Our customers, foundry pattern shops and mould makers, shape large patterns by hand or send them out. They want a gantry CNC modelling machine that cuts foam, wood and plaster in their own shop.

1. It takes patterns up to 2.7 m long, 1.1 m wide and 0.7 m high, and cuts down to table level.
2. Rapid moves are 30 m/min lengthwise and crosswise, and 15 m/min vertically.
3. The spindle gives 4.5 kW at 18,000 rpm and carries cutters of up to 2 kg on 12 mm shanks. Allow for a cutting force of 300 N in any horizontal direction.
4. Patterns are finished by hand, so ±0.5 mm is enough.
5. The table carries 300 kg per square metre, 1,600 kg in all.
6. With its doors shut the machine fits a floor space of 3.1 × 4.7 m under a 3.3 m ceiling. It weighs less than 4 t.
7. Blanks come in from the front by crane or truck, through an opening at least 1.8 m wide, onto a table no higher than 0.5 m. Both long sides open for setting up. Nobody may reach moving axes. Each site sets up its own light curtain at the front.
8. Plaster dust is abrasive and gets everywhere. The guides must live with it.
9. The tool head must not drop when power or air fails.
10. Supply is 400 V three-phase, at most 8.5 kW, and shop air at 6 bar. The control cabinet stands apart and connects by plugs.
11. We build 12 a year, for the middle of the market. Cost matters, but not above rigidity.
12. We are a welding and sheet metal shop with small machine tools. We cannot machine guide faces along a large weldment, and our cutting table takes sheets of 2,500 × 1,250 mm.

---

**What has to move**

The pattern can weigh 1,600 kg, so I want it to stand still. A travelling table would also need about twice its length: 2 × 2.7 m is 5.4 m, and the floor allows 4.7 m. The tool therefore moves in all three axes.

A travelling portal on low rails is the usual choice. Its legs would have to rise about 1.35 m from the base to the bridge. In 200 × 8 square tube at 48 kg/m that adds 130 kg to a moving mass I estimate at 436 kg, and the rails would lie in the plaster dust. I put the rails on two fixed walls instead, 1.2 m above the table, and run a low bridge between them. The walls also carry the doors.

The frame is 2,400 × 3,850 mm, with its top 1,590 mm above the floor. At the top, a tie beam joins the walls at the rear only. The front stays open upward, 2,000 mm between posts, so a crane can bring a blank straight in.

Each top beam has a post at mid-length. With the saddle at one end, the nearer rail carries about 264 kg, or 2,590 N. Over the 1,625 mm between posts, a simply supported tube sags 2,590 × 1,625³ / (48 × 210,000 × 3.78×10⁷) = 0.03 mm. Without the middle post the span is 3,450 mm and the sag 0.28 mm, over half the tolerance.

**Straight rails on a crooked weldment**

Twelve machines a year suit sawn tube, laser-cut plate and MIG welding. A casting would still need guideways planed, which we cannot do. The welds will pull the frame out of true, so no rail sits on a welded face.

Each rail and rack gets a loose bar, ground to 9.5 mm. The bars are hung true from levelled straightedges and cast onto the frame with 5 mm of steel-filled epoxy, which can come out 3 mm thicker or thinner. Packing the rails with shims at each screw would leave them unsupported in between. The epoxy also moulds a shoulder beside the leading rail and the racks. The second rail is drawn tight while the blocks run along it.

The same method sets the bridge level on its carriages, and the table level with the rails. The table is three 20 mm aluminium plates, each 1,540 × 1,198 mm to suit our cutting table. They lie on eight steel channels, with the working face 413 mm above the floor.

**Bridge, saddle and ram**

The bridge is a closed box of 8 and 10 mm plate, 230 × 320 mm, because the tool hangs far below and ahead of it and twists it. The saddle is one 25 mm plate of 7075 aluminium with guide blocks on both faces. All axes use size 30 profile rails: four blocks lengthwise, four crosswise and six for the ram. End wipers alone are too little against plaster dust, so each block has a second seal and a scraper at both ends, for which I allow 8 mm an end.

The ram is a welded steel box of 210 × 100 mm, 1,580 mm long. Its worst case is a cutter at the table, 1,117 mm below the lowest blocks, with the outer blocks 500 mm apart. Counting only the two 4 mm skins, I is 3.87×10⁶ mm⁴. The tip then moves 300 × 1,117² × 1,617 / (3 × 210,000 × 3.87×10⁶) = 0.25 mm. That is half the tolerance before the slotted sides, guides and bridge add their share, so finishing cuts must be light.

The spindle's seat is a 12 mm plate let into the ram's foot. It is small enough to mill after welding, and the ram's rail bars are then set true to it.

**One drive, four times**

A ball screw loses on the long axis. At a 20 mm lead it must turn at 1,500 rpm, while a 32 mm screw with a 28 mm root starts to whip near 15.1×10⁷ × 28 / 3,000² = 470 rpm. A helical rack has no such limit. I use the same drive everywhere: a 1 kW, 3.18 N m servo, a 10:1 planetary reducer and a 24-tooth pinion that moves 160 mm a turn.

- Speed: 30 m/min needs 1,875 motor rpm, and the motor is rated for 3,000.
- Thrust: 3.18 × 10 × 0.95 / 0.02546 = 1,186 N continuous, and 3,544 N at the 9.5 N m peak.
- Reducer: the peak is 90 N m, against a rating of 100.

The bridge has a drive at each end. The saddle works up to 662 mm off centre, and a single rack would pull the bridge askew.

The ram weighs an estimated 81 kg, or 795 N. With 300 N more from a cutter that pulls down, that is 1,095 N, too near the continuous thrust for an estimated weight. Holding the weight alone would take two thirds of that thrust all day, so a 40 mm air cylinder pulls up with 1,056 mm² × 0.6 MPa = 633 N. The motor then holds about 160 N, or 460 N against that cutter. If power fails, a spring-set brake takes over. If air fails too, the brake needs 795 × 0.02546 / 10 = 2.0 N m.

The brake comes off with the ram's drive, and the air alone would let the ram sink. Before the drive is taken off, an M16 × 90 screw of class 8.8, threaded up to its head, that comes with the machine is therefore screwed through the saddle from behind, into a hole in the ram's back, with the ram 50 mm below the top of its travel. It comes out again once the new drive is on. With the air off it carries 795 N at 55 mm from the saddle. Its core has a section modulus of 244 mm³, so the stress is 795 × 55 / 244 = 179 MPa, against a yield strength of 640. A ram that is stuck at another height must be propped from the table first.

**Doors and stops**

One door per 1,625 mm bay would sweep that far into the aisle, so each bay has two leaves of 802 mm. They turn on stainless pivots in acetal bushes. Welded openings vary, so each bay is built between its own sill and header, 5 mm undersize, and shimmed at the top. Every leaf has a guard lock that opens only at standstill. The locks, four stop buttons and a socket for the light curtain form one loop, which stays open until a curtain is connected.

Limit switches trip just past each end of travel, and rubber or polyurethane buffers catch the axis beyond that. The exception is the front end of the long axis, where the switch trips 200 mm beyond the working travel.

**Cables**

Three energy chains follow the axes: outside the left wall, behind the bridge and behind the saddle. The largest cable is 11 mm and needs a bend of 7.5 × 11 = 82.5 mm. The tightest chain has 85 mm. The leads end at a terminal box on the left rear post, with differently coded power sockets.

**Order of building**

The frame is welded, painted and levelled, then the rails and table are bedded. Doors follow. The bridge is built with its saddle on it, lowered onto its carriages, jacked level and square for its epoxy beds, and bolted once the epoxy has set. The ram drops through its blocks from above, and the M16 screw locks it to the saddle before the crane lets go, until its drive is on. Each drive is built on the bench and pushed into mesh on slotted holes, so it can be changed as a unit.

**Check against the brief**

1. Pattern size: met, with travels of 3,000, 1,270 and 800 mm. Table level: met only with cutters that stand out at least 85 mm, since the spindle nose stops there. At that point the ram's pinion is 27 mm from the end of its rack, so there is no more travel to give. Shorter cutters need the blank on a riser. A steep side deeper than the cutter's reach cannot be cut, because the spindle body would touch it. Can the buyer build such patterns up in layers, cutting each before the next goes on? The rear 626 mm of the table only supports long work.
2. Speeds: met by the drive sizing.
3. Spindle: power, speed and shank met with a bought 4.5 kW, 18,000 rpm unit and a 12 mm collet. The drives carry the 300 N. Whether the spindle's bearings take that and a 2 kg cutter at full speed must be confirmed by its maker.
4. ±0.5 mm: missed at 300 N with a steel cutter, to be tested with lighter cuts. The ram alone may use 0.25 mm, and a 12 mm shank standing out 85 mm bends 300 × 85³ / (3 × 210,000 × 1,018) = 0.29 mm. Carbide shanks or thicker ram skins are needed, and the shares of saddle, guides and bridge must be worked out before release.
5. Table load: met. If the four cross members carried it all, each would sag 5 × 3,924 × 2,000³ / (384 × 210,000 × 2.2×10⁷) = 0.09 mm. With the machine's own weight it puts an average of 6 kN on eight feet rated 20 kN, or 12 kN if only four bear.
6. Space: met. Width is 2,730 mm over the stop button on the terminal box. Length is 4,030 mm, or 4.2 m with the bridge run forward to its limit switch. Height is about 2,985 mm with the ram up. Mass is an estimated 3.3 t, to be weighed.
7. Loading: met, with 1,972 mm clear past the stop button on the right post, and a 413 mm table. Both long sides open, with two bays of doors each. Guarding: missed above the walls. Doors, rear panels and the site's curtain close the machine up to the top beams, but the left chain, the long racks and the bridge ends run open from about 1.4 m up, within reach from the aisle. They need fixed screens outside the left chain and both bridge ends, and above the rear panels, to a height worked out by ISO 13857; a fence along the sides would block the doors. Screens must also join the front posts to the curtain, or someone could walk in behind it. The curtain must stand ahead of the spindle at the front limit by the safety distance of ISO 13855, worked out from the measured stopping time, which may take more than the 0.5 m of floor left there. The model below has neither the screens nor the ram's bellows and rack covers or brushes of point 8, and it cannot be released for building before they are made. No machine can be released for use before the tests in this list are passed and the curtain's distance is settled.
8. Dust: missed at the ram and the racks, to be tested elsewhere. The rails on the walls and bridge are high, and all blocks have scrapers and double seals, but the ram's rails dip into the dust and the racks are bare. The racks need covers, or brushes beside the pinions, which aren't in the model yet. The ram's guides need a bellows below the saddle, and its folded length has to be worked out. It may cost travel at the top, where an 85 mm cutter has 800 − 700 = 100 mm to spare over the tallest pattern.
9. Dropping: to be tested with the air off, after a brake that holds more than 2.0 N m has been specified. Removing the ram's drive removes its brake too, and the air lifts less than the ram weighs, so the M16 screw must lock the ram to the saddle first.
10. Supply: not shown in continuous running, and missed at peak torque. At full speed and rated torque the axes give 3 × 0.62 + 0.31 = 2.2 kW, and the spindle 4.5 kW, which leaves 1.8 kW for losses, still to be worked out. At peak torque the axes give 3 × 1.87 + 0.93 = 6.5 kW, or 11 kW with the spindle, so the control must limit acceleration during cuts. The cabinet plugs into the terminal box. The air regulator needs some pressure drop, so the cylinder gets a little under 6 bar. At 5.5 bar it still pulls 581 N, and the motor holds the rest.
11. Price: not costed. Bought parts and shop hours must be priced before release.
12. Shop limits: met for the weldments, as the guide faces are loose ground bars. The longest bar is 3,730 mm, so its grinding may have to be bought in. So may the milling of the saddle plate, which is 880 mm long.

design.py (build123d, millimetres) builds the pieces and their assembly, and ends with product, the parts list, where each made piece names the folder of its shop programs. Its other words: bodies: what moves as one, the first standing still; joins: how the copies of a body hold; joints: a tree, each at 0 in the pose drawn; after: joints that move first; holds_by: the pair that keeps a setting, or hand, or load; stops: copies that meet at the end of a range; couples: gears, screws, belts and cables; cables: drawn only; order: each copy with the way it comes from, and how far; show: about six seconds of the product at work; carries: the load of its use; yearly: how many are made in a year; spec: the ratings, loads, sizes and flows of such a product; drives: what moves each axis; tools: tool points with their payload; unit: two parts of one bought reducer or screw. Part 1 of 5:

FILE: design.py
"""High-rail gantry CNC modelling machine: welded tube frame, bridge (X), saddle (Y), ram (Z) and spindle."""
import math
from typing import NamedTuple

from build123d import *


RIGHT, BACK, UP = Vector(1, 0, 0), Vector(0, 1, 0), Vector(0, 0, 1)
LEFT, FRONT, DOWN = -RIGHT, -BACK, -UP
SIDES = (-1, 1)
STAND = (Align.CENTER, Align.CENTER, Align.MIN)
HANG = (Align.CENTER, Align.CENTER, Align.MAX)

# Standard fasteners
PITCH = {3: 0.5, 4: 0.7, 5: 0.8, 6: 1, 8: 1.25, 10: 1.5, 16: 2, 20: 2.5}
TAP_DRILL = {3: 2.5, 4: 3.3, 5: 4.2, 6: 5, 8: 6.8, 10: 8.5, 16: 14}
CLEARANCE = {3: 3.4, 4: 4.5, 5: 5.5, 6: 6.6, 8: 9, 10: 11, 12: 13, 16: 17.5, 20: 22}
CAP_HEAD = {3: (5.5, 2.5), 4: (7, 3), 5: (8.5, 4), 6: (10, 5), 8: (13, 6), 10: (16, 8)}  # ISO 4762: head, key
NUT = {8: (13, 6.8), 12: (18, 10.8), 20: (30, 18)}  # ISO 4032: flats, height
WASHER = {8: (8.4, 16, 1.6), 10: (10.5, 20, 2), 20: (21, 37, 3)}  # ISO 7089
SUNK_HEAD, SINK = 2.24, 0.3  # ISO 10642: head in diameters, and how far it lies under the face

PLATE_T, CORNER_R, LEAD_IN = 20, 3, 0.5

# No machine here takes the weldments. What must lie true on them is jacked true and cast on a bed of steel-filled epoxy,
# which may come out 3 thicker or thinner
BED_T, TABLE_BED_T, GROUT_DENSITY = 5, 3, 0.0017

# Frame
WIDTH, LENGTH, HEIGHT, GROUND_GAP = 2400, 3850, 1590, 130
TUBE, TUBE_R = 200, 12
WALL, POST_WALL, CAP_T = 8, 10, 6
WALL_X, MID_Y = (WIDTH - TUBE) / 2, LENGTH / 2
END_Y = (TUBE / 2, LENGTH - TUBE / 2)
BASE_Z, BASE_TOP = GROUND_GAP + TUBE / 2, GROUND_GAP + TUBE
TOP_Z, SOFFIT = HEIGHT - TUBE / 2, HEIGHT - TUBE
SIDE_L, SPAN = LENGTH - 2 * TUBE, WIDTH - 2 * TUBE
END_BEAM_L, POST_L, OPENING_H = WIDTH - 2 * CAP_T, HEIGHT - CAP_T - BASE_TOP, SOFFIT - BASE_TOP
CROSS_W, CROSS_COUNT, CROSS_PITCH = 100, 4, 730
VENT_D, DUCT_D, DUCT_Z = 6, 25, 1444  # weld vents and the way of the stop loop's cables
BUTTON_D, BUTTON_L, BUTTON_Y, BUTTON_Z = 22, 35, 110, 1200  # stop buttons in the posts

# Feet
FOOT_X, FOOT_PITCH, FOOT_COUNT = 1270, 1205, 4
FOOT_INSETS = (100, 60)  # of the left row from the rear, and of the right row from the front
FOOT_D, FOOT_TOP, FOOT_PAD_D, FOOT_PAD_H, STUD_TOP = 158, 92, 148, 20, 168
BRACKET_W, BRACKET_REACH, BRACKET_LAP, BRACKET_T = 120, 122, 28, 15
GUSSET_T, GUSSET_H, GUSSET_TOP, GUSSET_TOE = 10, 108, 40, 26

# Table
TABLE_W, TOP_T = 1540, 20
TOP_L, TOP_COUNT, TOP_GAP = 1200, 3, 2  # three plates, as the cutting table is 2500 x 1250
TABLE_L = TOP_L * TOP_COUNT
CHANNEL_W, CHANNEL_H, CHANNEL_T, CHANNEL_COUNT = 150, 60, 8, 8  # sharp inside corners
CHANNEL_PITCH = (TABLE_W - CHANNEL_W) / (CHANNEL_COUNT - 1)

# Size 30 profile rail and flanged block (ISO 12090-1)
RAIL_W, RAIL_H, RAIL_PITCH, RAIL_GRIP = 28, 26, 80, 14
BLOCK_W, BLOCK_L, BLOCK_H, BLOCK_BODY_W, BLOCK_BODY_L = 90, 98, 42, 60, 70
BLOCK_ALONG, BLOCK_ACROSS, BLOCK_GRIP = 52, 72, 10
SEAL_T = 8  # second seal and scraper at each end of a block
NIPPLE_ALONG, NIPPLE_UP = 42, 14  # grease ports in the sides of an end cap
SEAT_SHIFT = 1  # a seat lies off centre, so that its blocks bear on one edge
SEAT_W, SEAT_L = BLOCK_W + 2 * SEAT_SHIFT, BLOCK_L + 6
PAD_STOCK, GRIND = 10, 0.5
PAD_T = PAD_STOCK - GRIND
SEAT_H = BED_T + PAD_T
RACK_PAD_W, DATUM_W, DATUM_H = 25, 8, 4

# Helical rack and pinion, module 2: 160 mm a turn
MODULE, TEETH, LEAD, PRESSURE_ANGLE, BACKLASH = 2, 24, 160, 20, 0.1
TOOTH_PITCH, PINION_R = LEAD / TEETH, LEAD / math.tau
HELIX = math.acos(math.pi * MODULE / TOOTH_PITCH)
FLANK = math.atan(math.tan(math.radians(PRESSURE_ANGLE)) / math.cos(HELIX))
RACK, RACK_BACK, RACK_HOLE, RACK_PITCH, RACK_GRIP = 24, 22, 14, 125, 17
RACK_MID, RACK_PAD_MID = RACK_BACK - RACK / 2, RACK_BACK - RACK_PAD_W / 2
RACK_PIECE_L, RACK_DOWEL_AT, RACK_DOWEL = 1000, 31.7, (6, 30)
PINION_W, HUB_D, HUB_L = 25, 40, 15

# Drive: servo, planetary reducer and slotted plate
RATIO, EFFICIENCY, MOTOR_NM, MOTOR_PEAK_NM = 10, 0.95, 3.18, 9.5
SHAFT_D, SHAFT_REACH, RACK_REACH, KEY, KEY_L, KEYWAY_TO = 22, 68, 70, 6, 32, 13.8  # DIN 6885 key
END_WASHER_D, END_WASHER_T = 30, 4
REDUCER_D, REDUCER_L, REDUCER_FLANGE_D, REDUCER_PILOT, REDUCER_PCD, FLANGE_T = 76, 125, 104, 68, 92, 10
ADAPTER_AT, REDUCER_RIBS, REDUCER_RIB_T, REDUCER_RIB_H, ADAPTER_GROOVE = 60, 8, 4, 38, 8
MOTOR, MOTOR_L, BRAKE_L, MOTOR_NOTCH = 80, 180, 30, 14
MOTOR_PILOT, MOTOR_PCD, MOTOR_SHAFT_D, MOTOR_SHAFT_L = 70, 90, 19, 35  # 80 mm servo flange
SOCKET_AT, PLUG_RISE, PLUG_REACH = 110, 16, 35
DRIVE_PLATE_L, DRIVE_PLATE_W, DRIVE_PLATE_T, DRIVE_SCREWS, MESH_SLOT = 135, 115, 12, (108, 86), 4
PINION_WAY_W, PINION_WAY_BACK = 72, 6

# X axis
X_AT, X_LIMITS = 1725, 3200
X_TRAVEL = 3000  # from the rear limit to where the spindle has passed the table's edge and is still inside the frame
X_RAIL_X, X_RAIL_L, X_PAD_L = 1045, 3720, 3730
X_PITCH_LINE, X_RACK_L, X_RACK_PAD_L, X_RACK_Y = 1133, 3480, 3700, 1980
X_SEAT = HEIGHT + SEAT_H
X_DRIVE_X, X_BLOCK_SPAN = X_PITCH_LINE + PINION_R, 290
X_STOP_W, X_STOP_H, X_STOP_T, X_STOP_Z, X_BUFFER_Z = 84, 148, 20, 1519, 1650
X_STOP_SCREWS, X_STOP_SCREW_Z = (52, 36), 1552
X_BUFFER, Y_BUFFER = (30, 60), (30, 30)
BUFFER_POST_L, BUFFER_STUD = 45, 12  # a cone is squeezed solid before a block leaves its rail
CARRIAGE_IN, CARRIAGE_OUT, CARRIAGE_TIP, CARRIAGE_L, CARRIAGE_SEAT = 945, 1230, 1205, 426, 4
CARRIAGE_Z = X_SEAT + BLOCK_H - CARRIAGE_SEAT
CARRIAGE_TOP = CARRIAGE_Z + PLATE_T
SOLE_IN, SOLE_OUT, SOLE_T, SOLE_Z = 880, 1242, 15, CARRIAGE_TOP + BED_T
SOLE_NOTCH_X, SOLE_NOTCH_W = 1085, 122
SOLE_BOLTS = [(x, side * y) for x, y in ((1005, 55), (1155, 87), (1190, 87)) for side in SIDES]
SOLE_DOWELS = [(1050, side * 65) for side in SIDES]
SOLE_JACKS = [(1022, side * 78) for side in SIDES]  # threads for levelling the bridge
SOLE_BOLT_HOLE, DOWEL_SOCKET_D, SWITCH_WAY_D = 13, 16, 25  # room to square the bridge; the bed fills the sockets
DOWEL_D, DOWEL_L, DOWEL_PRESS = 8, 32, 0.03  # m6, tight in the carriage plate
SWITCH_L, SWITCH_GAP, OVERRUN = 50, 1.5, 3  # a limit switch runs off its target this far beyond the travel
X_SWITCH_X, X_SWITCH_SPAN = X_PITCH_LINE - RACK_MID, X_RACK_L - X_LIMITS - 2 * OVERRUN
X_SWITCH_Y = [X_RACK_Y - MID_Y + side * X_SWITCH_SPAN / 2 for side in SIDES]

# Bridge and end housings
BRIDGE_L, BRIDGE_D, BRIDGE_H = 1936, 230, 320
FACE_T, SKIN_T, RIB_T, RIB_COUNT, RIB_PITCH = 10, 8, 6, 5, 320
BRIDGE_FOOT = SOLE_Z + SOLE_T
BRIDGE_Z, BRIDGE_TOP = BRIDGE_FOOT + BRIDGE_H / 2, BRIDGE_FOOT + BRIDGE_H
BRIDGE_FACE, BRIDGE_BACK = X_AT - BRIDGE_D / 2, X_AT + BRIDGE_D / 2
CORE_D, CORE_H = BRIDGE_D - FACE_T - SKIN_T, BRIDGE_H - 2 * SKIN_T
CORE_Y = BRIDGE_FACE + FACE_T + CORE_D / 2
KNEE_L, KNEE_H, KNEE_TOE, KNEE_Y = 130, 210, 20, 98
HOUSING_L, SHEET_T = 270, 2
HOUSING_WINDOW = [(45, 290), (216, 290), (216, 158), (100, 158), (45, 212)]
HOUSING_PANE, HOUSING_PANE_AT, SMOKE_T = (200, 160), (130, 224), 3
HOUSING_TAB, HOUSING_TAB_Z, HOUSING_SKIRT_X = 45, (200, 280), (60, 220)
HOOD_LUG, HOOD_LUG_X, SWITCH_GROMMET_AT = (32, 36), 1220, (1090, 1810)
HOOD_LUG_Y = SHEET_T + (HOOD_LUG[1] - BRIDGE_D) / 2

# Y axis
Y_AT, Y_TRAVEL = -472, 1270
Y_RAIL_SPAN, Y_RAIL_L, Y_PAD_L, Y_RACK_L, Y_RACK_PAD_L, Y_RACK_X = 250, 1880, 1890, 1500, 1590, 150
Y_SEAT, Y_PITCH_LINE = BRIDGE_FACE - SEAT_H, 1827
Y_DRIVE_X, Y_DRIVE_Z = 211, Y_PITCH_LINE - PINION_R
Y_BLOCK_X = (-185, Y_DRIVE_X)
Y_STOP_X, Y_STOP_Z, Y_STOP_L, Y_STOP_FOOT, Y_STOP_T, Y_BUFFER_AT = 918, 1889, 80, 50, 16, 65
ANGLE_W, Y_STOP_SCREW_AT, Y_STOP_SCREWS = 50, 32, (16, 32)
Y_SWITCH_X, Y_SWITCH_W, Y_SWITCH_SCREWS = (-192, 246), 12, 32
STRIP_L, STRIP_W, STRIP_T = Y_TRAVEL + Y_SWITCH_X[1] - Y_SWITCH_X[0] + 2 * OVERRUN, 10, 18

# Saddle; x counts from the middle of the ram
SADDLE_LEFT, SADDLE_RIGHT, WING_RIGHT = -245, 165, 270
SADDLE_BOTTOM, SADDLE_TOP, WING_BOTTOM, WING_TOP, SADDLE_R = 1472, 2352, 1645, 2048, 10
SADDLE_T, SADDLE_SEAT, RECESS, RECESS_LEFT, RECESS_Z = 25, 3.5, 5.5, 150, (1725, 1888)
Z_RECESS = (DRIVE_PLATE_L + 20, DRIVE_PLATE_W + 8)
Y_WAY_UP = 44
SADDLE_BACK = Y_SEAT - BLOCK_H + SADDLE_SEAT
SADDLE_FACE = SADDLE_BACK - SADDLE_T
STOP_NOTCH_X, STOP_NOTCH_W = -216, 60  # takes the left buffer
Y_MID = -(STOP_NOTCH_X + WING_RIGHT) / 2
LUG_WAY_X, LUG_WAY_Z, HOSE_AT = (-135, -105), 2115, (-196, 2100)  # the chain lug and the air hose pass the plate
LEAD_GROOVE, LEAD_GROOVE_AT = (16, 150), (30, 1970)  # the Y switches' leads are potted in it where they cross the rail
HUB_AT, HUB_SCREWS = (100, 2105), 100

# Z axis and ram
Z_DOWN, Z_UP, Z_RAIL_SPAN, Z_BLOCK_Z, Z_BLOCK_PITCH = 450, 350, 180, 1780, 250
Z_TRAVEL, Z_MID = Z_DOWN + Z_UP, (Z_UP - Z_DOWN) / 2
Z_DRIVE_X, Z_DRIVE_Z = -RACK_MID - PINION_R, 2148
Z_RACK_L, Z_RACK_Z = 960, 2145
Z_SEAT = SADDLE_FACE + SADDLE_SEAT - BLOCK_H
RAM_W, RAM_D, RAM_L, RAM_BOTTOM = 210, 100, 1580, 1045
RAM_T, RAM_SIDE_T = 4, 6
RAM_Z, RAM_BACK = RAM_BOTTOM + RAM_L / 2, Z_SEAT - SEAT_H
RAM_FACE, RAM_Y = RAM_BACK - RAM_D, RAM_BACK - RAM_D / 2
SLOT_L, SLOT_W, SLOT_PITCH, SLOT_COUNT, SLOT_LOWEST = 125, 50, 222, 6, 1373
Z_STOP_X, Z_STOP_Z, Z_STOP_W, Z_STOP_H, Z_STOP_L, Z_STOP_SCREWS = 41, 1595, 30, 50, 52, 26  # on the saddle, between the ram's buffers
Z_LUG_H, Z_LUG_L, Z_BUFFER, Z_RUN_OUT = 35, 80, (30, 15), 5
Z_CAM_W, Z_CAM_L, Z_CAM_X, Z_CAM_Z = 12, 48, 55, 2611
RAM_LOCK_X, RAM_LOCK_Z, RAM_LOCK_UP = -30, 1590, 300  # a loose M16 x 90 screw, class 8.8 and threaded up to its head, locks the ram here when it stands 300 up
Z_SWITCHES = [(0, Z_SEAT + RACK + SWITCH_GAP, Z_RACK_Z - Z_RACK_L / 2 + Z_UP + OVERRUN),  # the upper limit runs off the rack
              (Z_CAM_X, RAM_BACK + Z_CAM_L + SWITCH_GAP, Z_CAM_Z - Z_CAM_W / 2 - Z_DOWN - OVERRUN)]  # the lower one meets the cam

# Spindle, 4.5 kW with an ER25 collet (ISO 15488)
SPINDLE_W, SPINDLE_D, SPINDLE_L, SPINDLE_Z, NOSE_L = 106, 120, 230, 1030, 82
FAN_CAP_H, GLAND_AHEAD, GLAND_TOP = 40, 78, 302
SPINDLE_TERMINAL_Z = 160
COLLET_D, COLLET_L, COLLET_NOSE, COLLET_DRAW, COLLET_TAPER = 25, 34, 6, 3, math.tan(math.radians(8))
SPINDLE_END = COLLET_NOSE + COLLET_DRAW - NOSE_L
SPACER_W, SPACER_H = 200, 210
SPACER_SCREWS, SPINDLE_SCREWS = (80, 170), (70, 110)
SPINDLE_SEAT_W, SPINDLE_SEAT_T, SPINDLE_SEAT_STOCK, SPINDLE_SEAT_Y = 180, 12, 15, RAM_FACE - 1
SPINDLE_DOWELS, SPINDLE_DOWEL_L = 140, 40
SPACER_Z, SPINDLE_Y = RAM_BOTTOM + SPACER_H / 2, SPINDLE_SEAT_Y - PLATE_T - SPINDLE_D / 2

# Counterbalance: ISO 15552 cylinder, bore 40
CYLINDER_X, CYLINDER_Z, CYLINDER_L, STROKE = -160, 1610, 945, 840
BORE, ROD_D, ROD_THREAD_L, PISTON_L, END_CAP, END_CAP_L, TIE_SPAN, NOSE_D, CYLINDER_RISE = 40, 16, 24, 26, 52, 27, 38, 35, 36
MAST_W, MAST_D, MAST_BOTTOM, MAST_TOP, MAST_SCREW_Z = 45, 55, 1570, 2595, (1630, 1830, 2130, 2310)
CLEAT_T, CLEAT_H, CLEAT_REACH, CLEAT_SCREW_Z, CLEAT_SCREW_SPAN = 4, 40, 28, 28, 28
MAST_FACE = SADDLE_FACE - MAST_D
CYLINDER_Y = MAST_FACE - CYLINDER_RISE
ROD_BRACKET_Z, ROD_BRACKET_L, ROD_BRACKET_FOOT, ROD_BRACKET_T = 1127, 100, 50, 10
ROD_BRACKET_SCREW_AT, ROD_BRACKET_SCREWS = 20, 28

# Doors; x counts outward from the middle of a leaf
DOOR_X, BAY = 1130, (SIDE_L - TUBE) / 2
FIT_GAP, SHIM_D = 5, 14  # guards are this much smaller than their welded openings, and are shimmed at the top
TRACK_W, TRACK_T, TRACK_R, TRACK_X, SILL_H, HEADER_H, TRACK_L = 60, 4, 6, -10, 40, 50, BAY - FIT_GAP
HEADER_TOP = SOFFIT - FIT_GAP
HEADER_Z = HEADER_TOP - HEADER_H
TRACK_SCREW_X, TRACK_SCREWS = -27, (-650, -250, 650)
LEAF_W, LEAF_H, LEAF_GAP, BAR = 802, 954, 5, 30
BAR_WALL, BAR_WEB, BAR_R, GROOVE_W, GROOVE_D = 2.5, 16, 1, 2.4, 7
PIVOT_D, PIVOT_L, COLLAR_D, COLLAR_T, PIVOT_PLAY, PIVOT_BORE = 14, 13, 22, 3, 0.3, 10.5  # the leaves swing on pivots
BUSH_D, BUSH_L, BUSH_FLANGE_D, BUSH_FLANGE_T, BUSH_PRESS = 18, 10, 24, 2, 0.09
BARB_D, BARB_AT, BARB_RAMP = 18.6, BUSH_FLANGE_T + TRACK_T + 0.3, 1
LEAF_Z = BASE_TOP + SILL_H + BUSH_FLANGE_T + COLLAR_T + LEAF_H / 2
LEAF_Y, STILE_AT, STILE_L = (LEAF_W + LEAF_GAP) / 2, (LEAF_W - BAR) / 2, LEAF_H - 2 * BAR
PIVOT_Y, DOOR_SWING, RAIL_VENT_D = LEAF_Y + STILE_AT, 97.5, 5
PADDED_SWING, DOOR_PAD_X, DOOR_PAD_D = 90, 1172, 25  # pads on the middle posts keep neighbouring leaves apart
DOOR_PAD_T = BAY / 2 - PIVOT_Y - BAR / 2
WINDOW, WINDOW_R, PANE_LAP, PANE_T, PANE_R = (510, 695), 130, 30, 4, 5
HANDLE_D, HANDLE_SPAN, HANDLE_REACH, HANDLE_R, HANDLE_Z, HANDLE_THREAD_L = 10, 160, 40, 20, 1016, 12
LUG_W, LUG_H, LUG_T, LUG_Z, LUG_OFFSET, LUG_SCREWS = 50, 46, 6, 1280, 13, (-16, -3)
CATCH_SCREWS, CATCH_H, STRIKE, STRIKE_Y = 56, 16, (18, 12, 1), 13
DOOR_SWITCH_Y, DOOR_SWITCH_SCREWS, DOOR_SWITCH_X, DOOR_SWITCH_L, DOOR_SWITCH_H = 105, 90, (-33, 6), 120, 20
TONGUE_W, TONGUE_L, TONGUE_T, TONGUE_SCREWS = 20, 46, 3, 34
SLEEVE_BORE, SLEEVE_D, SLEEVE_L, SLEEVE_SQUEEZE = 6, 14, 65, 0.5  # lines the way of the switch's lead into the top beam
STRIKE_Z = LEAF_Z + (LEAF_H - STRIKE[1]) / 2 - BAR_R

# Rear panels
PANEL_W, PANEL_H, PANEL_Y, PANEL_WINDOW, PANEL_LAP = SPAN / 2 - FIT_GAP, OPENING_H - FIT_GAP, 3805, (790, 840), 15
PANEL_FLANGE, PANEL_SCREW_AT, PANEL_SCREW_PITCH = 35, 22, 400

# Energy chains and trays
TRAY_W, TRAY_LIP, TRAY_T, TRAY_L, TRAY_SCREW_PITCH, X_TRAY_HANG, Y_TRAY_HANG = 150, 22, 3, 1700, 520, 68, 38
TRUNKING, TRUNKING_L, TRUNKING_T = (20, 25), 1500, 1.2
CHAIN_W, CHAIN_H, CHAIN_LINK, CHAIN_OUT, CHAIN_SCREWS = 116, 35, 40, 85, 70
X_TRAY_Y, X_TRAY_Z, X_CHAIN_R, X_ARM_Y, Y_TRAY_Z, Y_CHAIN_R, Y_ARM_X = 1945, 1355, 100, 45, 1697, 125, -195
ARM_W, ARM_T, ARM_SCREWS = 60, 4, 30
Y_ARM_W, Y_ARM_T, Y_ARM_Z, Y_ARM_SCREW_Z = 100, 6, 2024, 2062
Z_CHAIN_W, Z_CHAIN_H, Z_CHAIN_LINK, Z_CHAIN_R, Z_CHAIN_SCREWS = 24, 20, 20, 85, 10
Z_CHAIN_X, Z_CHAIN_FRONT, Z_CHAIN_END, Z_CABLE_R, ANCHOR_X, ANCHOR_H, ANCHOR_SCREWS = -120, 1585, 2540, 36, -168, 40, 22
CHAIN_LUG_W, CHAIN_LUG_L, CHAIN_LUG_TAB = 22, 130, 28
CLIP_H, CLIP_STUD, ARM_CLIP_X, ARM_CLIP_Y, WING_CLIP_X = 25, 6, -160, (1800, 1830), 186
FACE_CLIPS = [(WING_CLIP_X, 1968), (144, 1855)]
X_CHAIN_X, X_CHAIN_LOW = -WIDTH / 2 - CHAIN_OUT, X_TRAY_Z + TRAY_T + CHAIN_H / 2
Y_CHAIN_Y, Y_CHAIN_LOW = BRIDGE_BACK + CHAIN_OUT, Y_TRAY_Z + TRAY_T + CHAIN_H / 2
X_CHAIN_TOP, Y_CHAIN_TOP = X_CHAIN_LOW + 2 * X_CHAIN_R + CHAIN_H / 2, Y_CHAIN_LOW + 2 * Y_CHAIN_R + CHAIN_H / 2
Z_CHAIN_REAR, ANCHOR_Z, Z_CHAIN_HEAD = Z_CHAIN_FRONT + 2 * Z_CHAIN_R, Z_CHAIN_END - Z_CHAIN_LINK / 2, Z_CHAIN_END - Z_MID
CHAIN_LUG_Z = Z_CHAIN_HEAD + Z_CABLE_R - CLIP_H
RAM_CABLE_Y, RAM_CABLE_Z = 1420, (2603, 1215)  # where the spindle cable enters and leaves the ram

# Terminal box, sensor board and air supply
BOX_W, BOX_H, BOX_D, BOX_T, BOX_Z, BOX_SCREWS, LID_SCREWS = 180, 180, 150, 3, 1428, (130, 140), (166, 166)
ENTRY_SCREWS, STRIP_AT, STRIP_SCREWS = 112, 62, 90
SOCKETS = [(y, z) for z in (120, 75, 30) for y in (-55, -5)]
BOX_HOSE_AT, CURTAIN_SOCKET_AT = (-30, 52), (40, 120)
CODING_PIN, CODING_R, CODING_WAYS = (2.5, 14), 7, 6
BOARD_L, BOARD_W, BOARD_T, BOARD_AT, BOARD_SCREWS, BOARD_LIFT = 160, 60, 2.4, (-740, 1880), (150, 50), 6
TERMINAL_X = {"cabinet": 48, "left front": 18, "left rear": 2, "saddle": -18, "right rear": -38, "right front": -54}
TERMINAL_Y, TRUNKS = -22, ("cabinet", "saddle")
COVER_L, COVER_W, COVER_H, COVER_T, COVER_SCREWS = 172, 102, 28, 2.5, 188
COVER_Y = -15  # leaves 35 under the terminals, to fan out the cores
TANK_X, TANK_SCREWS, REGULATOR_X, REGULATOR_SCREWS, AIR_Z, AIR_OUT = -450, (200, 156), -850, 116, TOP_Z, 85
POWER_D, TRUNK_D, HOSE_D, SENSOR_D, DOOR_CABLE_D, EARTH_D, DUCT_PITCH = 11, 8, 8, 4, 5, 4.5, 7
LANES = [-42, -28, -14, 0, 14, 26, 44, 35]  # across the X chain
LANE_D = [*[POWER_D] * 5, TRUNK_D, HOSE_D, EARTH_D]
EARTH_L, EARTH_W, EARTH_H, TOOTHED_WASHER = 30, 12, 9, (6.4, 11, 0.7)
FRAME_EARTH, BRIDGE_EARTH, SADDLE_EARTH, RAM_EARTH = (-10, -62), (-885, 1800), (-225, 2260), (25, 2575)
GROMMETS = {  # bore, hole, wall
    "Motor grommet": (POWER_D, 30, SHEET_T), "Switch grommet": (SENSOR_D, 14, SHEET_T), "Trunk grommet": (TRUNK_D, 12, COVER_T),
    "Sensor grommet": (SENSOR_D, 8, COVER_T), "Hose grommet": (HOSE_D, 12, BOX_T), "Ram grommet": (28, 32, RAM_SIDE_T),
}


# ---------------------------------------------------------------- patterns, holes and shared features

def place(origin, up=UP, x=None):
    return Location(Plane(origin, x_dir=x, z_dir=up))


def row(count, pitch, middle=0):
    return [middle + (k - (count - 1) / 2) * pitch for k in range(count)]


def stations(length, pitch):
    """The screws along a rail or rack."""
    return row(int((length - 40) // pitch) + 1, pitch)


def rack_ends(length):
    """Where the butted lengths of a rack end, before the outer ones are trimmed."""
    whole = len(stations(length, RACK_PITCH)) * RACK_PITCH
    return [whole / 2 - at for at in (*range(0, whole, RACK_PIECE_L), whole)]


def rack_dowels(length):
    ends = rack_ends(length)
    return [y for upper, lower in zip(ends, ends[1:]) for y in (upper - RACK_DOWEL_AT, lower + RACK_DOWEL_AT)]


def corners(spans, u=0, v=0):
    return [(a, b) for a in row(2, spans[0], u) for b in row(2, spans[1], v)]


def polar(radius, angle):
    return radius * math.cos(angle), radius * math.sin(angle)


def bolt_circle(diameter, start):
    return [polar(diameter / 2, math.radians(start + 90 * k)) for k in range(4)]


def level(points, z):
    return [(x, y, z) for x, y in points]


class Holes(NamedTuple):
    """Like holes, drilled from their mouths."""
    mouths: list
    along: Vector
    d: float
    depth: float
    thread: float = 0
    thread_depth: float = 0
    pitch: float = 0
    blind: bool = False
    reamed: bool = False
    counterbore: tuple = (0, 0)
    countersink: float = 0


def clear(size, mouths, along, depth, sunk=0):
    return Holes(mouths, along, CLEARANCE[size], depth, counterbore=(CAP_HEAD[size][0] + 1, sunk) if sunk else (0, 0))


def countersunk(size, mouths, along, depth):
    return Holes(mouths, along, CLEARANCE[size], depth, countersink=SUNK_HEAD * size + 2 * SINK)


def tapped(size, mouths, along, depth, blind=False, fine=0):
    pitch = fine or PITCH[size]
    return Holes(mouths, along, size - fine if fine else TAP_DRILL[size], depth + 2 * pitch * blind, size, depth, pitch, blind)


def drill(*groups):
    for holes in groups:
        with Locations(*(place(mouth, -holes.along) for mouth in holes.mouths)):
            if holes.blind:
                Cylinder(holes.d / 2, holes.depth, align=HANG, mode=Mode.SUBTRACT)
                with Locations((0, 0, -holes.depth)):
                    Cone(0, holes.d / 2, 0.3 * holes.d, align=HANG, mode=Mode.SUBTRACT)
            Cylinder((holes.thread or holes.d) / 2, holes.thread_depth or holes.depth, align=HANG, mode=Mode.SUBTRACT)
            if holes.counterbore[0]:
                Cylinder(holes.counterbore[0] / 2, holes.counterbore[1], align=HANG, mode=Mode.SUBTRACT)
            if holes.countersink:
                Cone(0, holes.countersink / 2, holes.countersink / 2, align=HANG, mode=Mode.SUBTRACT)


def rounds(*steps, mode=Mode.ADD):
    """Diameters about z, each (d, from, to)."""
    for d, z0, z1 in steps:
        with Locations((0, 0, z0)):
            Cylinder(d / 2, z1 - z0, align=STAND, mode=mode)


def block(xs, ys, zs, mode=Mode.ADD):
    with Locations(tuple(sum(span) / 2 for span in (xs, ys, zs))):
        Box(*(abs(span[1] - span[0]) for span in (xs, ys, zs)), mode=mode)


def fold(mid_line, thickness, width, plane=Plane.XZ):
    """Sheet bent along a mid line, at an inner radius of one thickness."""
    with BuildSketch(plane) as section:
        with BuildLine():
            FilletPolyline(*mid_line, radius=1.5 * thickness)
        trace(line_width=thickness)
    extrude(section.sketch, amount=width / 2, dir=plane.z_dir, both=True)


def box_tube(plane, w, h, length, holes, wall=WALL, radius=TUBE_R):
    with BuildPart() as tube:
        with BuildSketch(plane.offset(-length / 2)):
            RectangleRounded(w, h, radius)
            RectangleRounded(w - 2 * wall, h - 2 * wall, radius - wall, mode=Mode.SUBTRACT)
        extrude(amount=length)
        drill(*holes)
    return tube.part


def flat_plate(length, width, thickness, *holes):
    with BuildPart() as plate:
        with BuildSketch():
            Rectangle(length, width)
        extrude(amount=thickness)
        drill(*holes)
    return plate.part


def rib(length, width, thickness, margin, snipe):
    with BuildPart() as plate:
        with BuildSketch() as outline:
            Rectangle(length, width)
            chamfer(outline.vertices(), snipe)
            RectangleRounded(length - 2 * margin, width - 2 * margin, 20, mode=Mode.SUBTRACT)
        extrude(amount=thickness)
    return plate.part


def gusset(length, height, top, toe, thickness):
    with BuildPart() as plate:
        with BuildSketch():
            Polygon((0, 0), (length, 0), (length, toe), (top, height), (0, height), align=None)
        extrude(amount=thickness)
    return plate.part


# ---------------------------------------------------------------- frame and table

POST_Z = BASE_TOP + POST_L / 2
BAY_Y = row(2, BAY + TUBE)
PANEL_SCREW_X = [x for middle in row(2, SPAN / 2) for x in row(3, PANEL_SCREW_PITCH, middle)]
TRAY_SCREWS = row(4, TRAY_SCREW_PITCH)
CHANNEL_X = row(CHANNEL_COUNT, CHANNEL_PITCH)
PAD_SCREWS = {"X rail": row(14, 3 * RAIL_PITCH), "X rack": row(7, 4 * RACK_PITCH), "Y rail": row(6, 4 * RAIL_PITCH),
              "Y rack": row(6, 2 * RACK_PITCH), "Z rail": row(4, 6 * RAIL_PITCH), "Z rack": row(4, 2 * RACK_PITCH)}

VENT_HOLES = [Holes([(0, 0, -TUBE / 2)], UP, VENT_D, WALL)]
FOOT_PLATE_X = (BRACKET_REACH - BRACKET_LAP) / 2
FOOT_PLATE_HOLES = [clear(20, [(FOOT_X - WIDTH / 2 - FOOT_PLATE_X, 0, BRACKET_T)], DOWN, BRACKET_T)]
X_TRAY_TAPS = tapped(6, [(-TUBE / 2, middle + y, X_TRAY_Z + X_TRAY_HANG - TOP_Z) for middle in row(2, TRAY_L, X_TRAY_Y - MID_Y) for y in TRAY_SCREWS], RIGHT, WALL)
TANK_TAPS = tapped(6, [(x, TUBE / 2, z) for x, z in corners(TANK_SCREWS, TANK_X, AIR_Z - TOP_Z)], FRONT, WALL)
REGULATOR_TAPS = tapped(6, [(x, TUBE / 2, AIR_Z - TOP_Z) for x in row(2, REGULATOR_SCREWS, REGULATOR_X)], FRONT, WALL)
BOX_TAPS = tapped(6, [(-TUBE / 2, y, z) for y, z in corners(BOX_SCREWS, 0, BOX_Z - POST_Z)], RIGHT, POST_WALL)
FRAME_EARTH_TAP = tapped(6, [(-TUBE / 2, -FRAME_EARTH[0], BOX_Z + FRAME_EARTH[1] - POST_Z)], RIGHT, POST_WALL)
X_STOP_HOLES = [clear(10, level(corners(X_STOP_SCREWS, 0, X_STOP_SCREW_Z - X_STOP_Z), X_STOP_T), DOWN, X_STOP_T),
                clear(8, [(0, X_BUFFER_Z - X_STOP_Z, X_STOP_T)], DOWN, X_STOP_T)]
BUFFER_POST_TAPS = [tapped(8, [(0, 0, z)], along, 15, blind=True) for z, along in ((0, UP), (BUFFER_POST_L, DOWN))]
FRONT_BUTTON_TAP = tapped(BUTTON_D, [(-TUBE / 2, BUTTON_Y - END_Y[0], BUTTON_Z - POST_Z)], RIGHT, POST_WALL, fine=1.5)
REAR_BUTTON_TAP = tapped(BUTTON_D, [(0, TUBE / 2, BUTTON_Z - POST_Z)], FRONT, POST_WALL, fine=1.5)


def track_taps(side, face):
    x = side * (DOOR_X + TRACK_SCREW_X - WALL_X)
    return tapped(6, [(x, bay + side * y, face * TUBE / 2) for bay in BAY_Y for y in TRACK_SCREWS], DOWN * face, WALL)


def panel_taps(face):
    return tapped(6, [(x, PANEL_Y + PANEL_SCREW_AT - END_Y[1], face * TUBE / 2) for x in PANEL_SCREW_X], DOWN * face, WALL)


def stop_taps(x, face):
    return tapped(10, [(u, face * TUBE / 2, v) for u, v in corners(X_STOP_SCREWS, x, X_STOP_SCREW_Z - POST_Z)], FRONT * face, POST_WALL)


def top_beam_holes(side):
    x = side * (DOOR_X + TRACK_SCREW_X - WALL_X)
    switch_cables = Holes([(x, bay + side * DOOR_SWITCH_Y, -TUBE / 2) for bay in BAY_Y], UP, DUCT_D, WALL)
    pads = ([(side * (X_RAIL_X - WALL_X), y) for y in PAD_SCREWS["X rail"]]
            + [(side * (X_PITCH_LINE - RACK_PAD_MID - WALL_X), X_RACK_Y - MID_Y + y) for y in PAD_SCREWS["X rack"]])
    return [track_taps(side, -1), switch_cables, tapped(6, level(pads, TUBE / 2), DOWN, WALL)] + [X_TRAY_TAPS] * (side < 0)


def ducts(*faces):  # the cables are drawn round the corner through one that is then plugged
    return [Holes([tuple(face * (TUBE / 2) + UP * (DUCT_Z - POST_Z))], -face, DUCT_D, POST_WALL) for face in faces]


def front_post_holes():
    return [stop_taps(0, -1), FRONT_BUTTON_TAP, *ducts(BACK, LEFT)]


def rear_post_holes(side):
    own = [*ducts(RIGHT), BOX_TAPS, FRAME_EARTH_TAP] if side < 0 else [REAR_BUTTON_TAP]
    return [stop_taps(side * (X_RAIL_X - WALL_X), 1), *ducts(FRONT, LEFT, BACK), *own]


def make_front_beam():
    return box_tube(Plane.YZ, TUBE, TUBE, END_BEAM_L, VENT_HOLES)


def make_rear_beam():
    return box_tube(Plane.YZ, TUBE, TUBE, END_BEAM_L, [panel_taps(1)])


def make_side_beam():
    return box_tube(Plane.XZ, TUBE, TUBE, SIDE_L, [track_taps(1, 1)])


def make_cross_member():
    return box_tube(Plane.YZ, CROSS_W, TUBE, SPAN, VENT_HOLES)


def make_front_post():
    return box_tube(Plane.XY, TUBE, TUBE, POST_L, front_post_holes(), POST_WALL)


def make_middle_post():
    return box_tube(Plane.YZ, TUBE, TUBE, OPENING_H, VENT_HOLES)


def make_rear_post(side):
    return box_tube(Plane.XY, TUBE, TUBE, POST_L, rear_post_holes(side), POST_WALL)


def make_top_beam(side):
    return box_tube(Plane.XZ, TUBE, TUBE, SIDE_L, top_beam_holes(side))


def make_tie_beam():
    return box_tube(Plane.YZ, TUBE, TUBE, SPAN, [panel_taps(-1), TANK_TAPS, REGULATOR_TAPS])


def make_tube_cap():
    with BuildPart() as cap:
        with BuildSketch():
            RectangleRounded(TUBE, TUBE, TUBE_R)
        extrude(amount=CAP_T)
    return cap.part


def make_post_rib():
    across = TUBE - 2 * POST_WALL - 0.4
    return rib(across, across, RIB_T, 50, 10)


def make_foot_plate():
    return flat_plate(BRACKET_REACH + BRACKET_LAP, BRACKET_W, BRACKET_T, *FOOT_PLATE_HOLES)


def make_foot_gusset():
    return gusset(BRACKET_REACH, GUSSET_H, GUSSET_TOP, GUSSET_TOE, GUSSET_T)


def rail_taps(length):
    return tapped(8, [(0, y, PAD_T) for y in stations(length, RAIL_PITCH)], DOWN, PAD_T)


def rack_taps(length):
    return tapped(6, [(RACK_HOLE - RACK_PAD_MID, y, PAD_T) for y in stations(length, RACK_PITCH)], DOWN, PAD_T)


def rack_dowel_holes(length):
    return Holes([(RACK_HOLE - RACK_PAD_MID, y, PAD_T) for y in rack_dowels(length)], DOWN, RACK_DOWEL[0] - DOWEL_PRESS, PAD_T, reamed=True)


def pad_fixings(under):
    return countersunk(6, [(0, y, PAD_T) for y in PAD_SCREWS[under]], DOWN, PAD_T)


PADS = {  # width, length, holes
    "X rail": (RAIL_W, X_PAD_L, rail_taps(X_RAIL_L)),
    "X rack": (RACK_PAD_W, X_RACK_PAD_L, rack_taps(X_RACK_L), rack_dowel_holes(X_RACK_L)),
    "Y rail": (RAIL_W, Y_PAD_L, rail_taps(Y_RAIL_L)),
    "Y rack": (RACK_PAD_W, Y_RACK_PAD_L, rack_taps(Y_RACK_L), rack_dowel_holes(Y_RACK_L)),
    "Z rail": (RAIL_W, RAM_L, rail_taps(RAM_L)),
    "Z rack": (RACK_PAD_W, Z_RACK_L, rack_taps(Z_RACK_L), rack_dowel_holes(Z_RACK_L)),
}


def make_pad(under):
    width, length, *holes = PADS[under]
    return flat_plate(width, length, PAD_T, *holes, pad_fixings(under))


def make_pad_bed(under, datum=False):
    """Cast while an axis' pads hang from levelled straightedges, whose side moulds the shoulder for a rack or the leading rail."""
    width, length, taps, *_ = PADS[under]
    with BuildPart() as bed:
        Box(width, length, BED_T, align=HANG)
        if datum:
            block((width / 2, width / 2 + DATUM_W), row(2, length), (-BED_T, PAD_T + DATUM_H))
        drill(clear(taps.thread, [(x, y, 0) for x, y, _ in taps.mouths], DOWN, BED_T), clear(6, [(0, y, 0) for y in PAD_SCREWS[under]], DOWN, BED_T))
    return bed.part


def make_table_channel():
    with BuildPart() as channel:
        with BuildSketch(Plane.YZ.offset(-TABLE_L / 2)):
            Rectangle(CHANNEL_W, CHANNEL_H, align=(Align.CENTER, Align.MIN))
            with Locations((0, CHANNEL_T)):
                Rectangle(CHANNEL_W - 2 * CHANNEL_T, CHANNEL_H, align=(Align.CENTER, Align.MIN), mode=Mode.SUBTRACT)
        extrude(amount=TABLE_L)
    return channel.part


def make_table_top():
    return flat_plate(TABLE_W, TOP_L - TOP_GAP, TOP_T)


def make_x_stop():
    with BuildPart() as stop:
        with BuildSketch():
            Rectangle(X_STOP_W, X_STOP_H - X_STOP_W / 2, align=(Align.CENTER, Align.MIN))
            with Locations((0, X_STOP_H - X_STOP_W / 2)):
                Circle(X_STOP_W / 2)
        extrude(amount=X_STOP_T)
        drill(*X_STOP_HOLES)
    return stop.part


def make_buffer_post():
    with BuildPart() as post:
        Cylinder(X_BUFFER[0] / 2, BUFFER_POST_L, align=STAND)
        drill(*BUFFER_POST_TAPS)
    return post.part


# ---------------------------------------------------------------- doors and rear panels

CATCH_TAPS = tapped(4, [(TRACK_SCREW_X - TRACK_X, y, -HEADER_H / 2) for y in row(2, CATCH_SCREWS)], UP, TRACK_T)
DOOR_SWITCH_TAPS = tapped(4, [(TRACK_SCREW_X - TRACK_X, y, -HEADER_H / 2) for end in SIDES for y in row(2, DOOR_SWITCH_SCREWS, end * DOOR_SWITCH_Y)], UP, TRACK_T)
DOOR_CABLE_HOLE = Holes([(TRACK_SCREW_X - TRACK_X, DOOR_SWITCH_Y, -HEADER_H / 2)], UP, SLEEVE_D - SLEEVE_SQUEEZE, HEADER_H)
CORNER_SINK = 7
HEAD_WAY = (BAR + BAR_WEB) / 2  # the heads pass the web and bear on the outer wall
STILE_HOLES = [tapped(6, [(0, 0, end * STILE_L / 2)], DOWN * end, 19) for end in SIDES]
HANDLE_HOLES = clear(5, [(-BAR / 2, 0, z) for z in row(2, HANDLE_SPAN, HANDLE_Z - LEAF_Z)], RIGHT, BAR, HEAD_WAY)
HANDLE_TAPS = tapped(5, [(x, 0, 0) for x in row(2, HANDLE_SPAN)], UP, HANDLE_THREAD_L, blind=True)
LUG_HOLES = clear(5, [(-BAR / 2, 0, LUG_Z - LEAF_Z + z) for z in LUG_SCREWS], RIGHT, BAR, HEAD_WAY)
LUG_TAPS = tapped(5, [(LUG_OFFSET, y, LUG_T) for y in LUG_SCREWS], DOWN, LUG_T)
DOOR_RAIL_HOLES = [clear(6, [(0, -BAR / 2, STILE_AT)], BACK, BAR), clear(6, [(0, -BAR / 2, -STILE_AT)], BACK, BAR, CORNER_SINK)]
RAIL_VENTS = [Holes([(side * BAR / 2, 0, end * STILE_AT) for end in SIDES], LEFT * side, RAIL_VENT_D, BAR_WALL) for side in SIDES]
TONGUE_TAPS = tapped(4, [(0, -BAR / 2, z) for z in row(2, TONGUE_SCREWS, DOOR_SWITCH_Y - LEAF_Y)], BACK, 9, blind=True)


def track_holes(height, face):
    """Bush seats and driver holes in the face toward the leaves, screw holes in the other."""
    screws = [(TRACK_SCREW_X - TRACK_X, y) for y in TRACK_SCREWS]
    return [Holes([(-TRACK_X, end * PIVOT_Y, face * height / 2) for end in SIDES], DOWN * face, BUSH_D, TRACK_T, reamed=True),
            Holes(level(screws, face * height / 2), DOWN * face, 12, TRACK_T),
            clear(6, level(screws, -face * height / 2), UP * face, TRACK_T)]


SILL_HOLES = track_holes(SILL_H, 1)
HEADER_HOLES = [*track_holes(HEADER_H, -1), CATCH_TAPS, DOOR_SWITCH_TAPS, DOOR_CABLE_HOLE]


def make_door_sill():
    return box_tube(Plane.XZ, TRACK_W, SILL_H, TRACK_L, SILL_HOLES, TRACK_T, TRACK_R)


def make_door_header():
    return box_tube(Plane.XZ, TRACK_W, HEADER_H, TRACK_L, HEADER_HOLES, TRACK_T, TRACK_R)


def door_section():
    """Two chambers, a screw port, and toward +y the groove for the skin."""
    chamber = (BAR - BAR_WEB) / 2 - BAR_WALL
    with BuildSketch() as section:
        RectangleRounded(BAR, BAR, BAR_R)
        with GridLocations(BAR_WEB + chamber, 0, 2, 1):
            RectangleRounded(chamber, BAR - 2 * BAR_WALL, BAR_R, mode=Mode.SUBTRACT)
        Circle(TAP_DRILL[6] / 2, mode=Mode.SUBTRACT)
        with Locations((0, BAR / 2)):
            Rectangle(GROOVE_W, 2 * GROOVE_D, mode=Mode.SUBTRACT)
    return section.sketch


def door_bar(length, holes):
    with BuildPart() as bar:
        extrude(door_section(), amount=length / 2, both=True)
        drill(*holes)
    return bar.part


def make_door_stile():
    return door_bar(STILE_L, STILE_HOLES)


def make_handle_stile():
    return door_bar(STILE_L, [*STILE_HOLES, HANDLE_HOLES, LUG_HOLES])


def make_door_rail():
    return door_bar(LEAF_W, [*DOOR_RAIL_HOLES, *RAIL_VENTS])


def make_door_top_rail():
    return door_bar(LEAF_W, [*DOOR_RAIL_HOLES, TONGUE_TAPS])


def make_door_skin():
    margin = 2 * (BAR - GROOVE_D) + 0.5
    with BuildPart() as skin:
        with BuildSketch():
            Rectangle(LEAF_W - margin, LEAF_H - margin)
            RectangleRounded(*WINDOW, WINDOW_R, mode=Mode.SUBTRACT)
        extrude(amount=SHEET_T)
    return skin.part


def pane(width, height, thickness):
    with BuildPart() as sheet:
        with BuildSketch():
            RectangleRounded(width, height, PANE_R)
        extrude(amount=thickness)
    return sheet.part


def make_door_pane():
    return pane(WINDOW[0] + 2 * PANE_LAP, WINDOW[1] + 2 * PANE_LAP, PANE_T)


def make_rear_pane():
    return pane(PANEL_WINDOW[0] + 2 * PANEL_LAP, PANEL_WINDOW[1] + 2 * PANEL_LAP, PANE_T)


def make_door_pivot():
    with BuildPart() as pivot:
        rounds((COLLAR_D, 0, COLLAR_T), (PIVOT_D - PIVOT_PLAY, COLLAR_T, PIVOT_L))
        chamfer(pivot.edges().sort_by(Axis.Z)[-1], LEAD_IN)
        rounds((CLEARANCE[6], 0, COLLAR_T), (PIVOT_BORE, COLLAR_T, PIVOT_L), mode=Mode.SUBTRACT)
    return pivot.part


def make_pivot_bush():
    with BuildPart() as bush:
        rounds((BUSH_FLANGE_D, 0, BUSH_FLANGE_T), (BUSH_D + BUSH_PRESS, BUSH_FLANGE_T, BARB_AT), (BARB_D, BARB_AT, BUSH_L))
        chamfer(bush.edges().sort_by(Axis.Z)[-1], BARB_RAMP)
        Hole(PIVOT_D / 2)
    return bush.part


def make_door_handle():
    half = HANDLE_SPAN / 2
    with BuildPart() as handle:
        with BuildLine(Plane.XZ):
            FilletPolyline((-half, 0), (-half, HANDLE_REACH), (half, HANDLE_REACH), (half, 0), radius=HANDLE_R)
        with BuildSketch():
            with Locations((-half, 0)):
                Circle(HANDLE_D / 2)
        sweep()
        drill(HANDLE_TAPS)
    return handle.part


def make_door_lug():
    return flat_plate(LUG_W, LUG_H, LUG_T, LUG_TAPS)


def make_rear_panel():
    with BuildPart() as panel:
        for across, along, plane in ((PANEL_W, PANEL_H, Plane.XZ), (PANEL_H, PANEL_W, Plane.YZ)):
            half, mid = (across - SHEET_T) / 2, SHEET_T / 2
            fold([(-half, PANEL_FLANGE), (-half, mid), (half, mid), (half, PANEL_FLANGE)], SHEET_T, along - 5 * SHEET_T, plane)
        with BuildSketch():
            RectangleRounded(*PANEL_WINDOW, WINDOW_R)
        extrude(amount=SHEET_T, mode=Mode.SUBTRACT)
        for end in SIDES:
            drill(clear(6, [(x, end * PANEL_H / 2, PANEL_SCREW_AT) for x in row(3, PANEL_SCREW_PITCH)], FRONT * end, SHEET_T))
    return panel.part


# ---------------------------------------------------------------- bridge

def on_back(points):
    """Places on the bridge's back plate, whose x runs to the left."""
    return [(-x, z - BRIDGE_Z, SKIN_T) for x, z in points]


def on_end(side, points, z=PLATE_T):
    """Places on a carriage or sole plate, whose origin lies over the X rail."""
    return [(side * (x - X_RAIL_X), y, z) for x, y in points]


Y_STOP_TAPS = tapped(8, [(x, y, FACE_T) for side in SIDES for x, y in corners(Y_STOP_SCREWS, side * (Y_STOP_X + Y_STOP_SCREW_AT), Y_STOP_Z - BRIDGE_Z)], DOWN, FACE_T)

Y_PAD_TAPS = tapped(6, [(x, y, FACE_T) for y in row(2, Y_RAIL_SPAN) for x in PAD_SCREWS["Y rail"]]
                    + [(Y_RACK_X + x, Y_PITCH_LINE + RACK_PAD_MID - BRIDGE_Z, FACE_T) for x in PAD_SCREWS["Y rack"]], DOWN, FACE_T)
BRIDGE_FACE_HOLES = [Y_STOP_TAPS, Y_PAD_TAPS]
Y_TRAY_TAPS = tapped(6, on_back((x, Y_TRAY_Z + Y_TRAY_HANG) for x in TRAY_SCREWS), DOWN, SKIN_T)
TAB_SCREW_IN = HOUSING_TAB - 12
TAB_TAPS = tapped(6, on_back((side * (BRIDGE_L / 2 - TAB_SCREW_IN), BRIDGE_FOOT + z) for side in SIDES for z in HOUSING_TAB_Z), DOWN, SKIN_T)
BOARD_TAPS = tapped(3, on_back(corners(BOARD_SCREWS, *BOARD_AT)), DOWN, SKIN_T)
COVER_TAPS = tapped(4, on_back((x, BOARD_AT[1]) for x in row(2, COVER_SCREWS, BOARD_AT[0])), DOWN, SKIN_T)
BRIDGE_EARTH_TAP = tapped(6, on_back([BRIDGE_EARTH]), DOWN, SKIN_T)
BRIDGE_BACK_HOLES = [Y_TRAY_TAPS, TAB_TAPS, BOARD_TAPS, COVER_TAPS, BRIDGE_EARTH_TAP]
X_ARM_TAPS = tapped(6, on_end(-1, [(CARRIAGE_OUT, y) for y in row(2, ARM_SCREWS, X_ARM_Y)], PLATE_T / 2), RIGHT, 10, blind=True)
CARRIAGE_OUTLINE = [(CARRIAGE_IN, -CARRIAGE_L / 2), (CARRIAGE_TIP, -CARRIAGE_L / 2), (CARRIAGE_OUT, -BRIDGE_D / 2),
                    (CARRIAGE_OUT, BRIDGE_D / 2), (CARRIAGE_TIP, CARRIAGE_L / 2), (CARRIAGE_IN, CARRIAGE_L / 2)]
X_MOTOR_CABLE_AT = (X_DRIVE_X - MOTOR / 2 - PLUG_RISE, X_SEAT + RACK_REACH + REDUCER_L + SOCKET_AT)


def carriage_holes(side):
    blocks = [p for y in row(2, X_BLOCK_SPAN) for p in corners((BLOCK_ACROSS, BLOCK_ALONG), X_RAIL_X, y)]
    return [tapped(8, on_end(side, blocks + corners(DRIVE_SCREWS, X_DRIVE_X)), DOWN, PLATE_T),
            tapped(10, on_end(side, SOLE_BOLTS), DOWN, PLATE_T),
            tapped(12, on_end(side, [(X_SWITCH_X, y) for y in X_SWITCH_Y]), DOWN, PLATE_T, fine=1),
            Holes(on_end(side, SOLE_DOWELS), DOWN, DOWEL_D - DOWEL_PRESS, PLATE_T, reamed=True)]


def skirt_taps(side):
    return tapped(6, on_end(side, [(BRIDGE_L / 2 + x, BRIDGE_D / 2) for x in HOUSING_SKIRT_X], SOLE_T / 2), FRONT, 10, blind=True)


def hood_tap(side):
    return tapped(6, on_end(side, [(HOOD_LUG_X, HOOD_LUG_Y)], SOLE_T), DOWN, SOLE_T)


def sole_holes(side):
    plain = ((SOLE_BOLTS, SOLE_BOLT_HOLE), (SOLE_DOWELS, DOWEL_SOCKET_D), ([(X_SWITCH_X, X_SWITCH_Y[0])], SWITCH_WAY_D))
    return [*(Holes(on_end(side, places, SOLE_T), DOWN, d, SOLE_T) for places, d in plain),
            tapped(8, on_end(side, SOLE_JACKS, SOLE_T), DOWN, SOLE_T), skirt_taps(side), hood_tap(side)]


def make_bridge_face():
    return flat_plate(BRIDGE_L, BRIDGE_H, FACE_T, *BRIDGE_FACE_HOLES)


def make_bridge_back():
    return flat_plate(BRIDGE_L, BRIDGE_H, SKIN_T, *BRIDGE_BACK_HOLES)


def make_bridge_chord():
    return flat_plate(BRIDGE_L, CORE_D, SKIN_T)


def make_bridge_rib():
    return rib(CORE_D, CORE_H, RIB_T, 55, 12)


def make_bridge_end():
    return flat_plate(CORE_D, CORE_H, FACE_T, Holes([(0, 0, FACE_T)], DOWN, 12, FACE_T))


def make_bridge_knee():
    return gusset(KNEE_L, KNEE_H, KNEE_TOE, KNEE_TOE, SKIN_T)


def make_switch_strip():
    return flat_plate(STRIP_W, STRIP_L, STRIP_T)


def sole_outline(side, inner, outer):
    with BuildSketch() as outline:
        with Locations((side * ((inner + outer) / 2 - X_RAIL_X), 0)):
            Rectangle(outer - inner, BRIDGE_D)
        with Locations((side * (SOLE_OUT - X_RAIL_X), 0)):
            RectangleRounded(2 * (SOLE_OUT - SOLE_NOTCH_X), SOLE_NOTCH_W, 8, mode=Mode.SUBTRACT)
    return outline.sketch


def make_sole_plate(side):
    with BuildPart() as sole:
        extrude(sole_outline(side, SOLE_IN, SOLE_OUT), amount=SOLE_T)
        drill(*sole_holes(side))
    return sole.part


def make_sole_bed():
    """Cast under the levelled and squared bridge; it sticks to the sole, and parts from the waxed carriage and dowels."""
    with BuildPart() as bed:
        extrude(sole_outline(1, CARRIAGE_IN, CARRIAGE_OUT), amount=BED_T)
        with Locations(*on_end(1, SOLE_DOWELS, BED_T)):
            Cylinder(DOWEL_SOCKET_D / 2, SOLE_T, align=STAND)
            Hole(DOWEL_D / 2)
        drill(Holes(on_end(1, SOLE_BOLTS, 0), UP, SOLE_BOLT_HOLE, BED_T),
              Holes(on_end(1, [(X_SWITCH_X, end * X_SWITCH_Y[0]) for end in SIDES], 0), UP, SWITCH_WAY_D, BED_T))
    return bed.part


def make_carriage_plate(side):
    with BuildPart() as carriage:
        with BuildSketch():
            Polygon(*[p[:2] for p in on_end(side, CARRIAGE_OUTLINE)][::side], align=None)
            with Locations((side * (X_DRIVE_X + PINION_WAY_BACK / 2 - X_RAIL_X), 0)):
                SlotCenterToCenter(PINION_WAY_BACK, PINION_WAY_W, mode=Mode.SUBTRACT)
        extrude(amount=PLATE_T)
        block(row(2, SEAT_W, SEAT_SHIFT), row(2, CARRIAGE_L), (0, CARRIAGE_SEAT), Mode.SUBTRACT)
        drill(*carriage_holes(side), *[X_ARM_TAPS] * (side < 0))
    return carriage.part


def make_housing_hood(side):
    """Front and top of an end housing, which is open at its outer end."""
    mid = SHEET_T / 2
    with BuildPart() as hood:
        fold([(0, mid), (BRIDGE_H - mid, mid), (BRIDGE_H - mid, BRIDGE_D)], SHEET_T, HOUSING_L, Plane.YZ.offset(-side * HOUSING_L / 2))
        with BuildSketch():
            Polygon(*[(-side * x, y) for x, y in HOUSING_WINDOW], align=None)
        extrude(amount=SHEET_T, both=True, mode=Mode.SUBTRACT)
    return hood.part


def make_housing_back():
    """With a skirt that is screwed to the sole plate, and a tab that is screwed to the bridge."""
    screws = [(-TAB_SCREW_IN, y) for y in HOUSING_TAB_Z] + [(x, -SOLE_T / 2) for x in HOUSING_SKIRT_X]
    with BuildPart() as back:
        block((0, HOUSING_L), (-SOLE_T, BRIDGE_H), (0, SHEET_T))
        block((-HOUSING_TAB, 0), (HOUSING_TAB_Z[0] - 15, HOUSING_TAB_Z[1] + 15), (0, SHEET_T))
        drill(clear(6, level(screws, 0), UP, SHEET_T))
        for (x, z), (_, d, _) in ((X_MOTOR_CABLE_AT, GROMMETS["Motor grommet"]), (SWITCH_GROMMET_AT, GROMMETS["Switch grommet"])):
            drill(Holes([(x - BRIDGE_L / 2, z - BRIDGE_FOOT, 0)], UP, d, SHEET_T))
    return back.part


def make_hood_lug():  # holds the front wall down on the sole plate
    return flat_plate(*HOOD_LUG, ARM_T, clear(6, [(0, 0, 0)], UP, ARM_T))


def make_housing_pane():
    return pane(*HOUSING_PANE, SMOKE_T)


def angle_holes(thickness, size, screws, eye, eye_at):
    return [clear(size, [(0, y, z) for y, z in screws], RIGHT, thickness), clear(eye, [(eye_at, 0, 0)], BACK, thickness)]


Y_STOP_HOLES = angle_holes(Y_STOP_T, 8, corners(Y_STOP_SCREWS, Y_STOP_SCREW_AT), 8, Y_BUFFER_AT)
ROD_BRACKET_HOLES = angle_holes(ROD_BRACKET_T, 6, [(ROD_BRACKET_SCREW_AT, z) for z in row(2, ROD_BRACKET_SCREWS)], 12, -CYLINDER_X - RAM_W / 2)
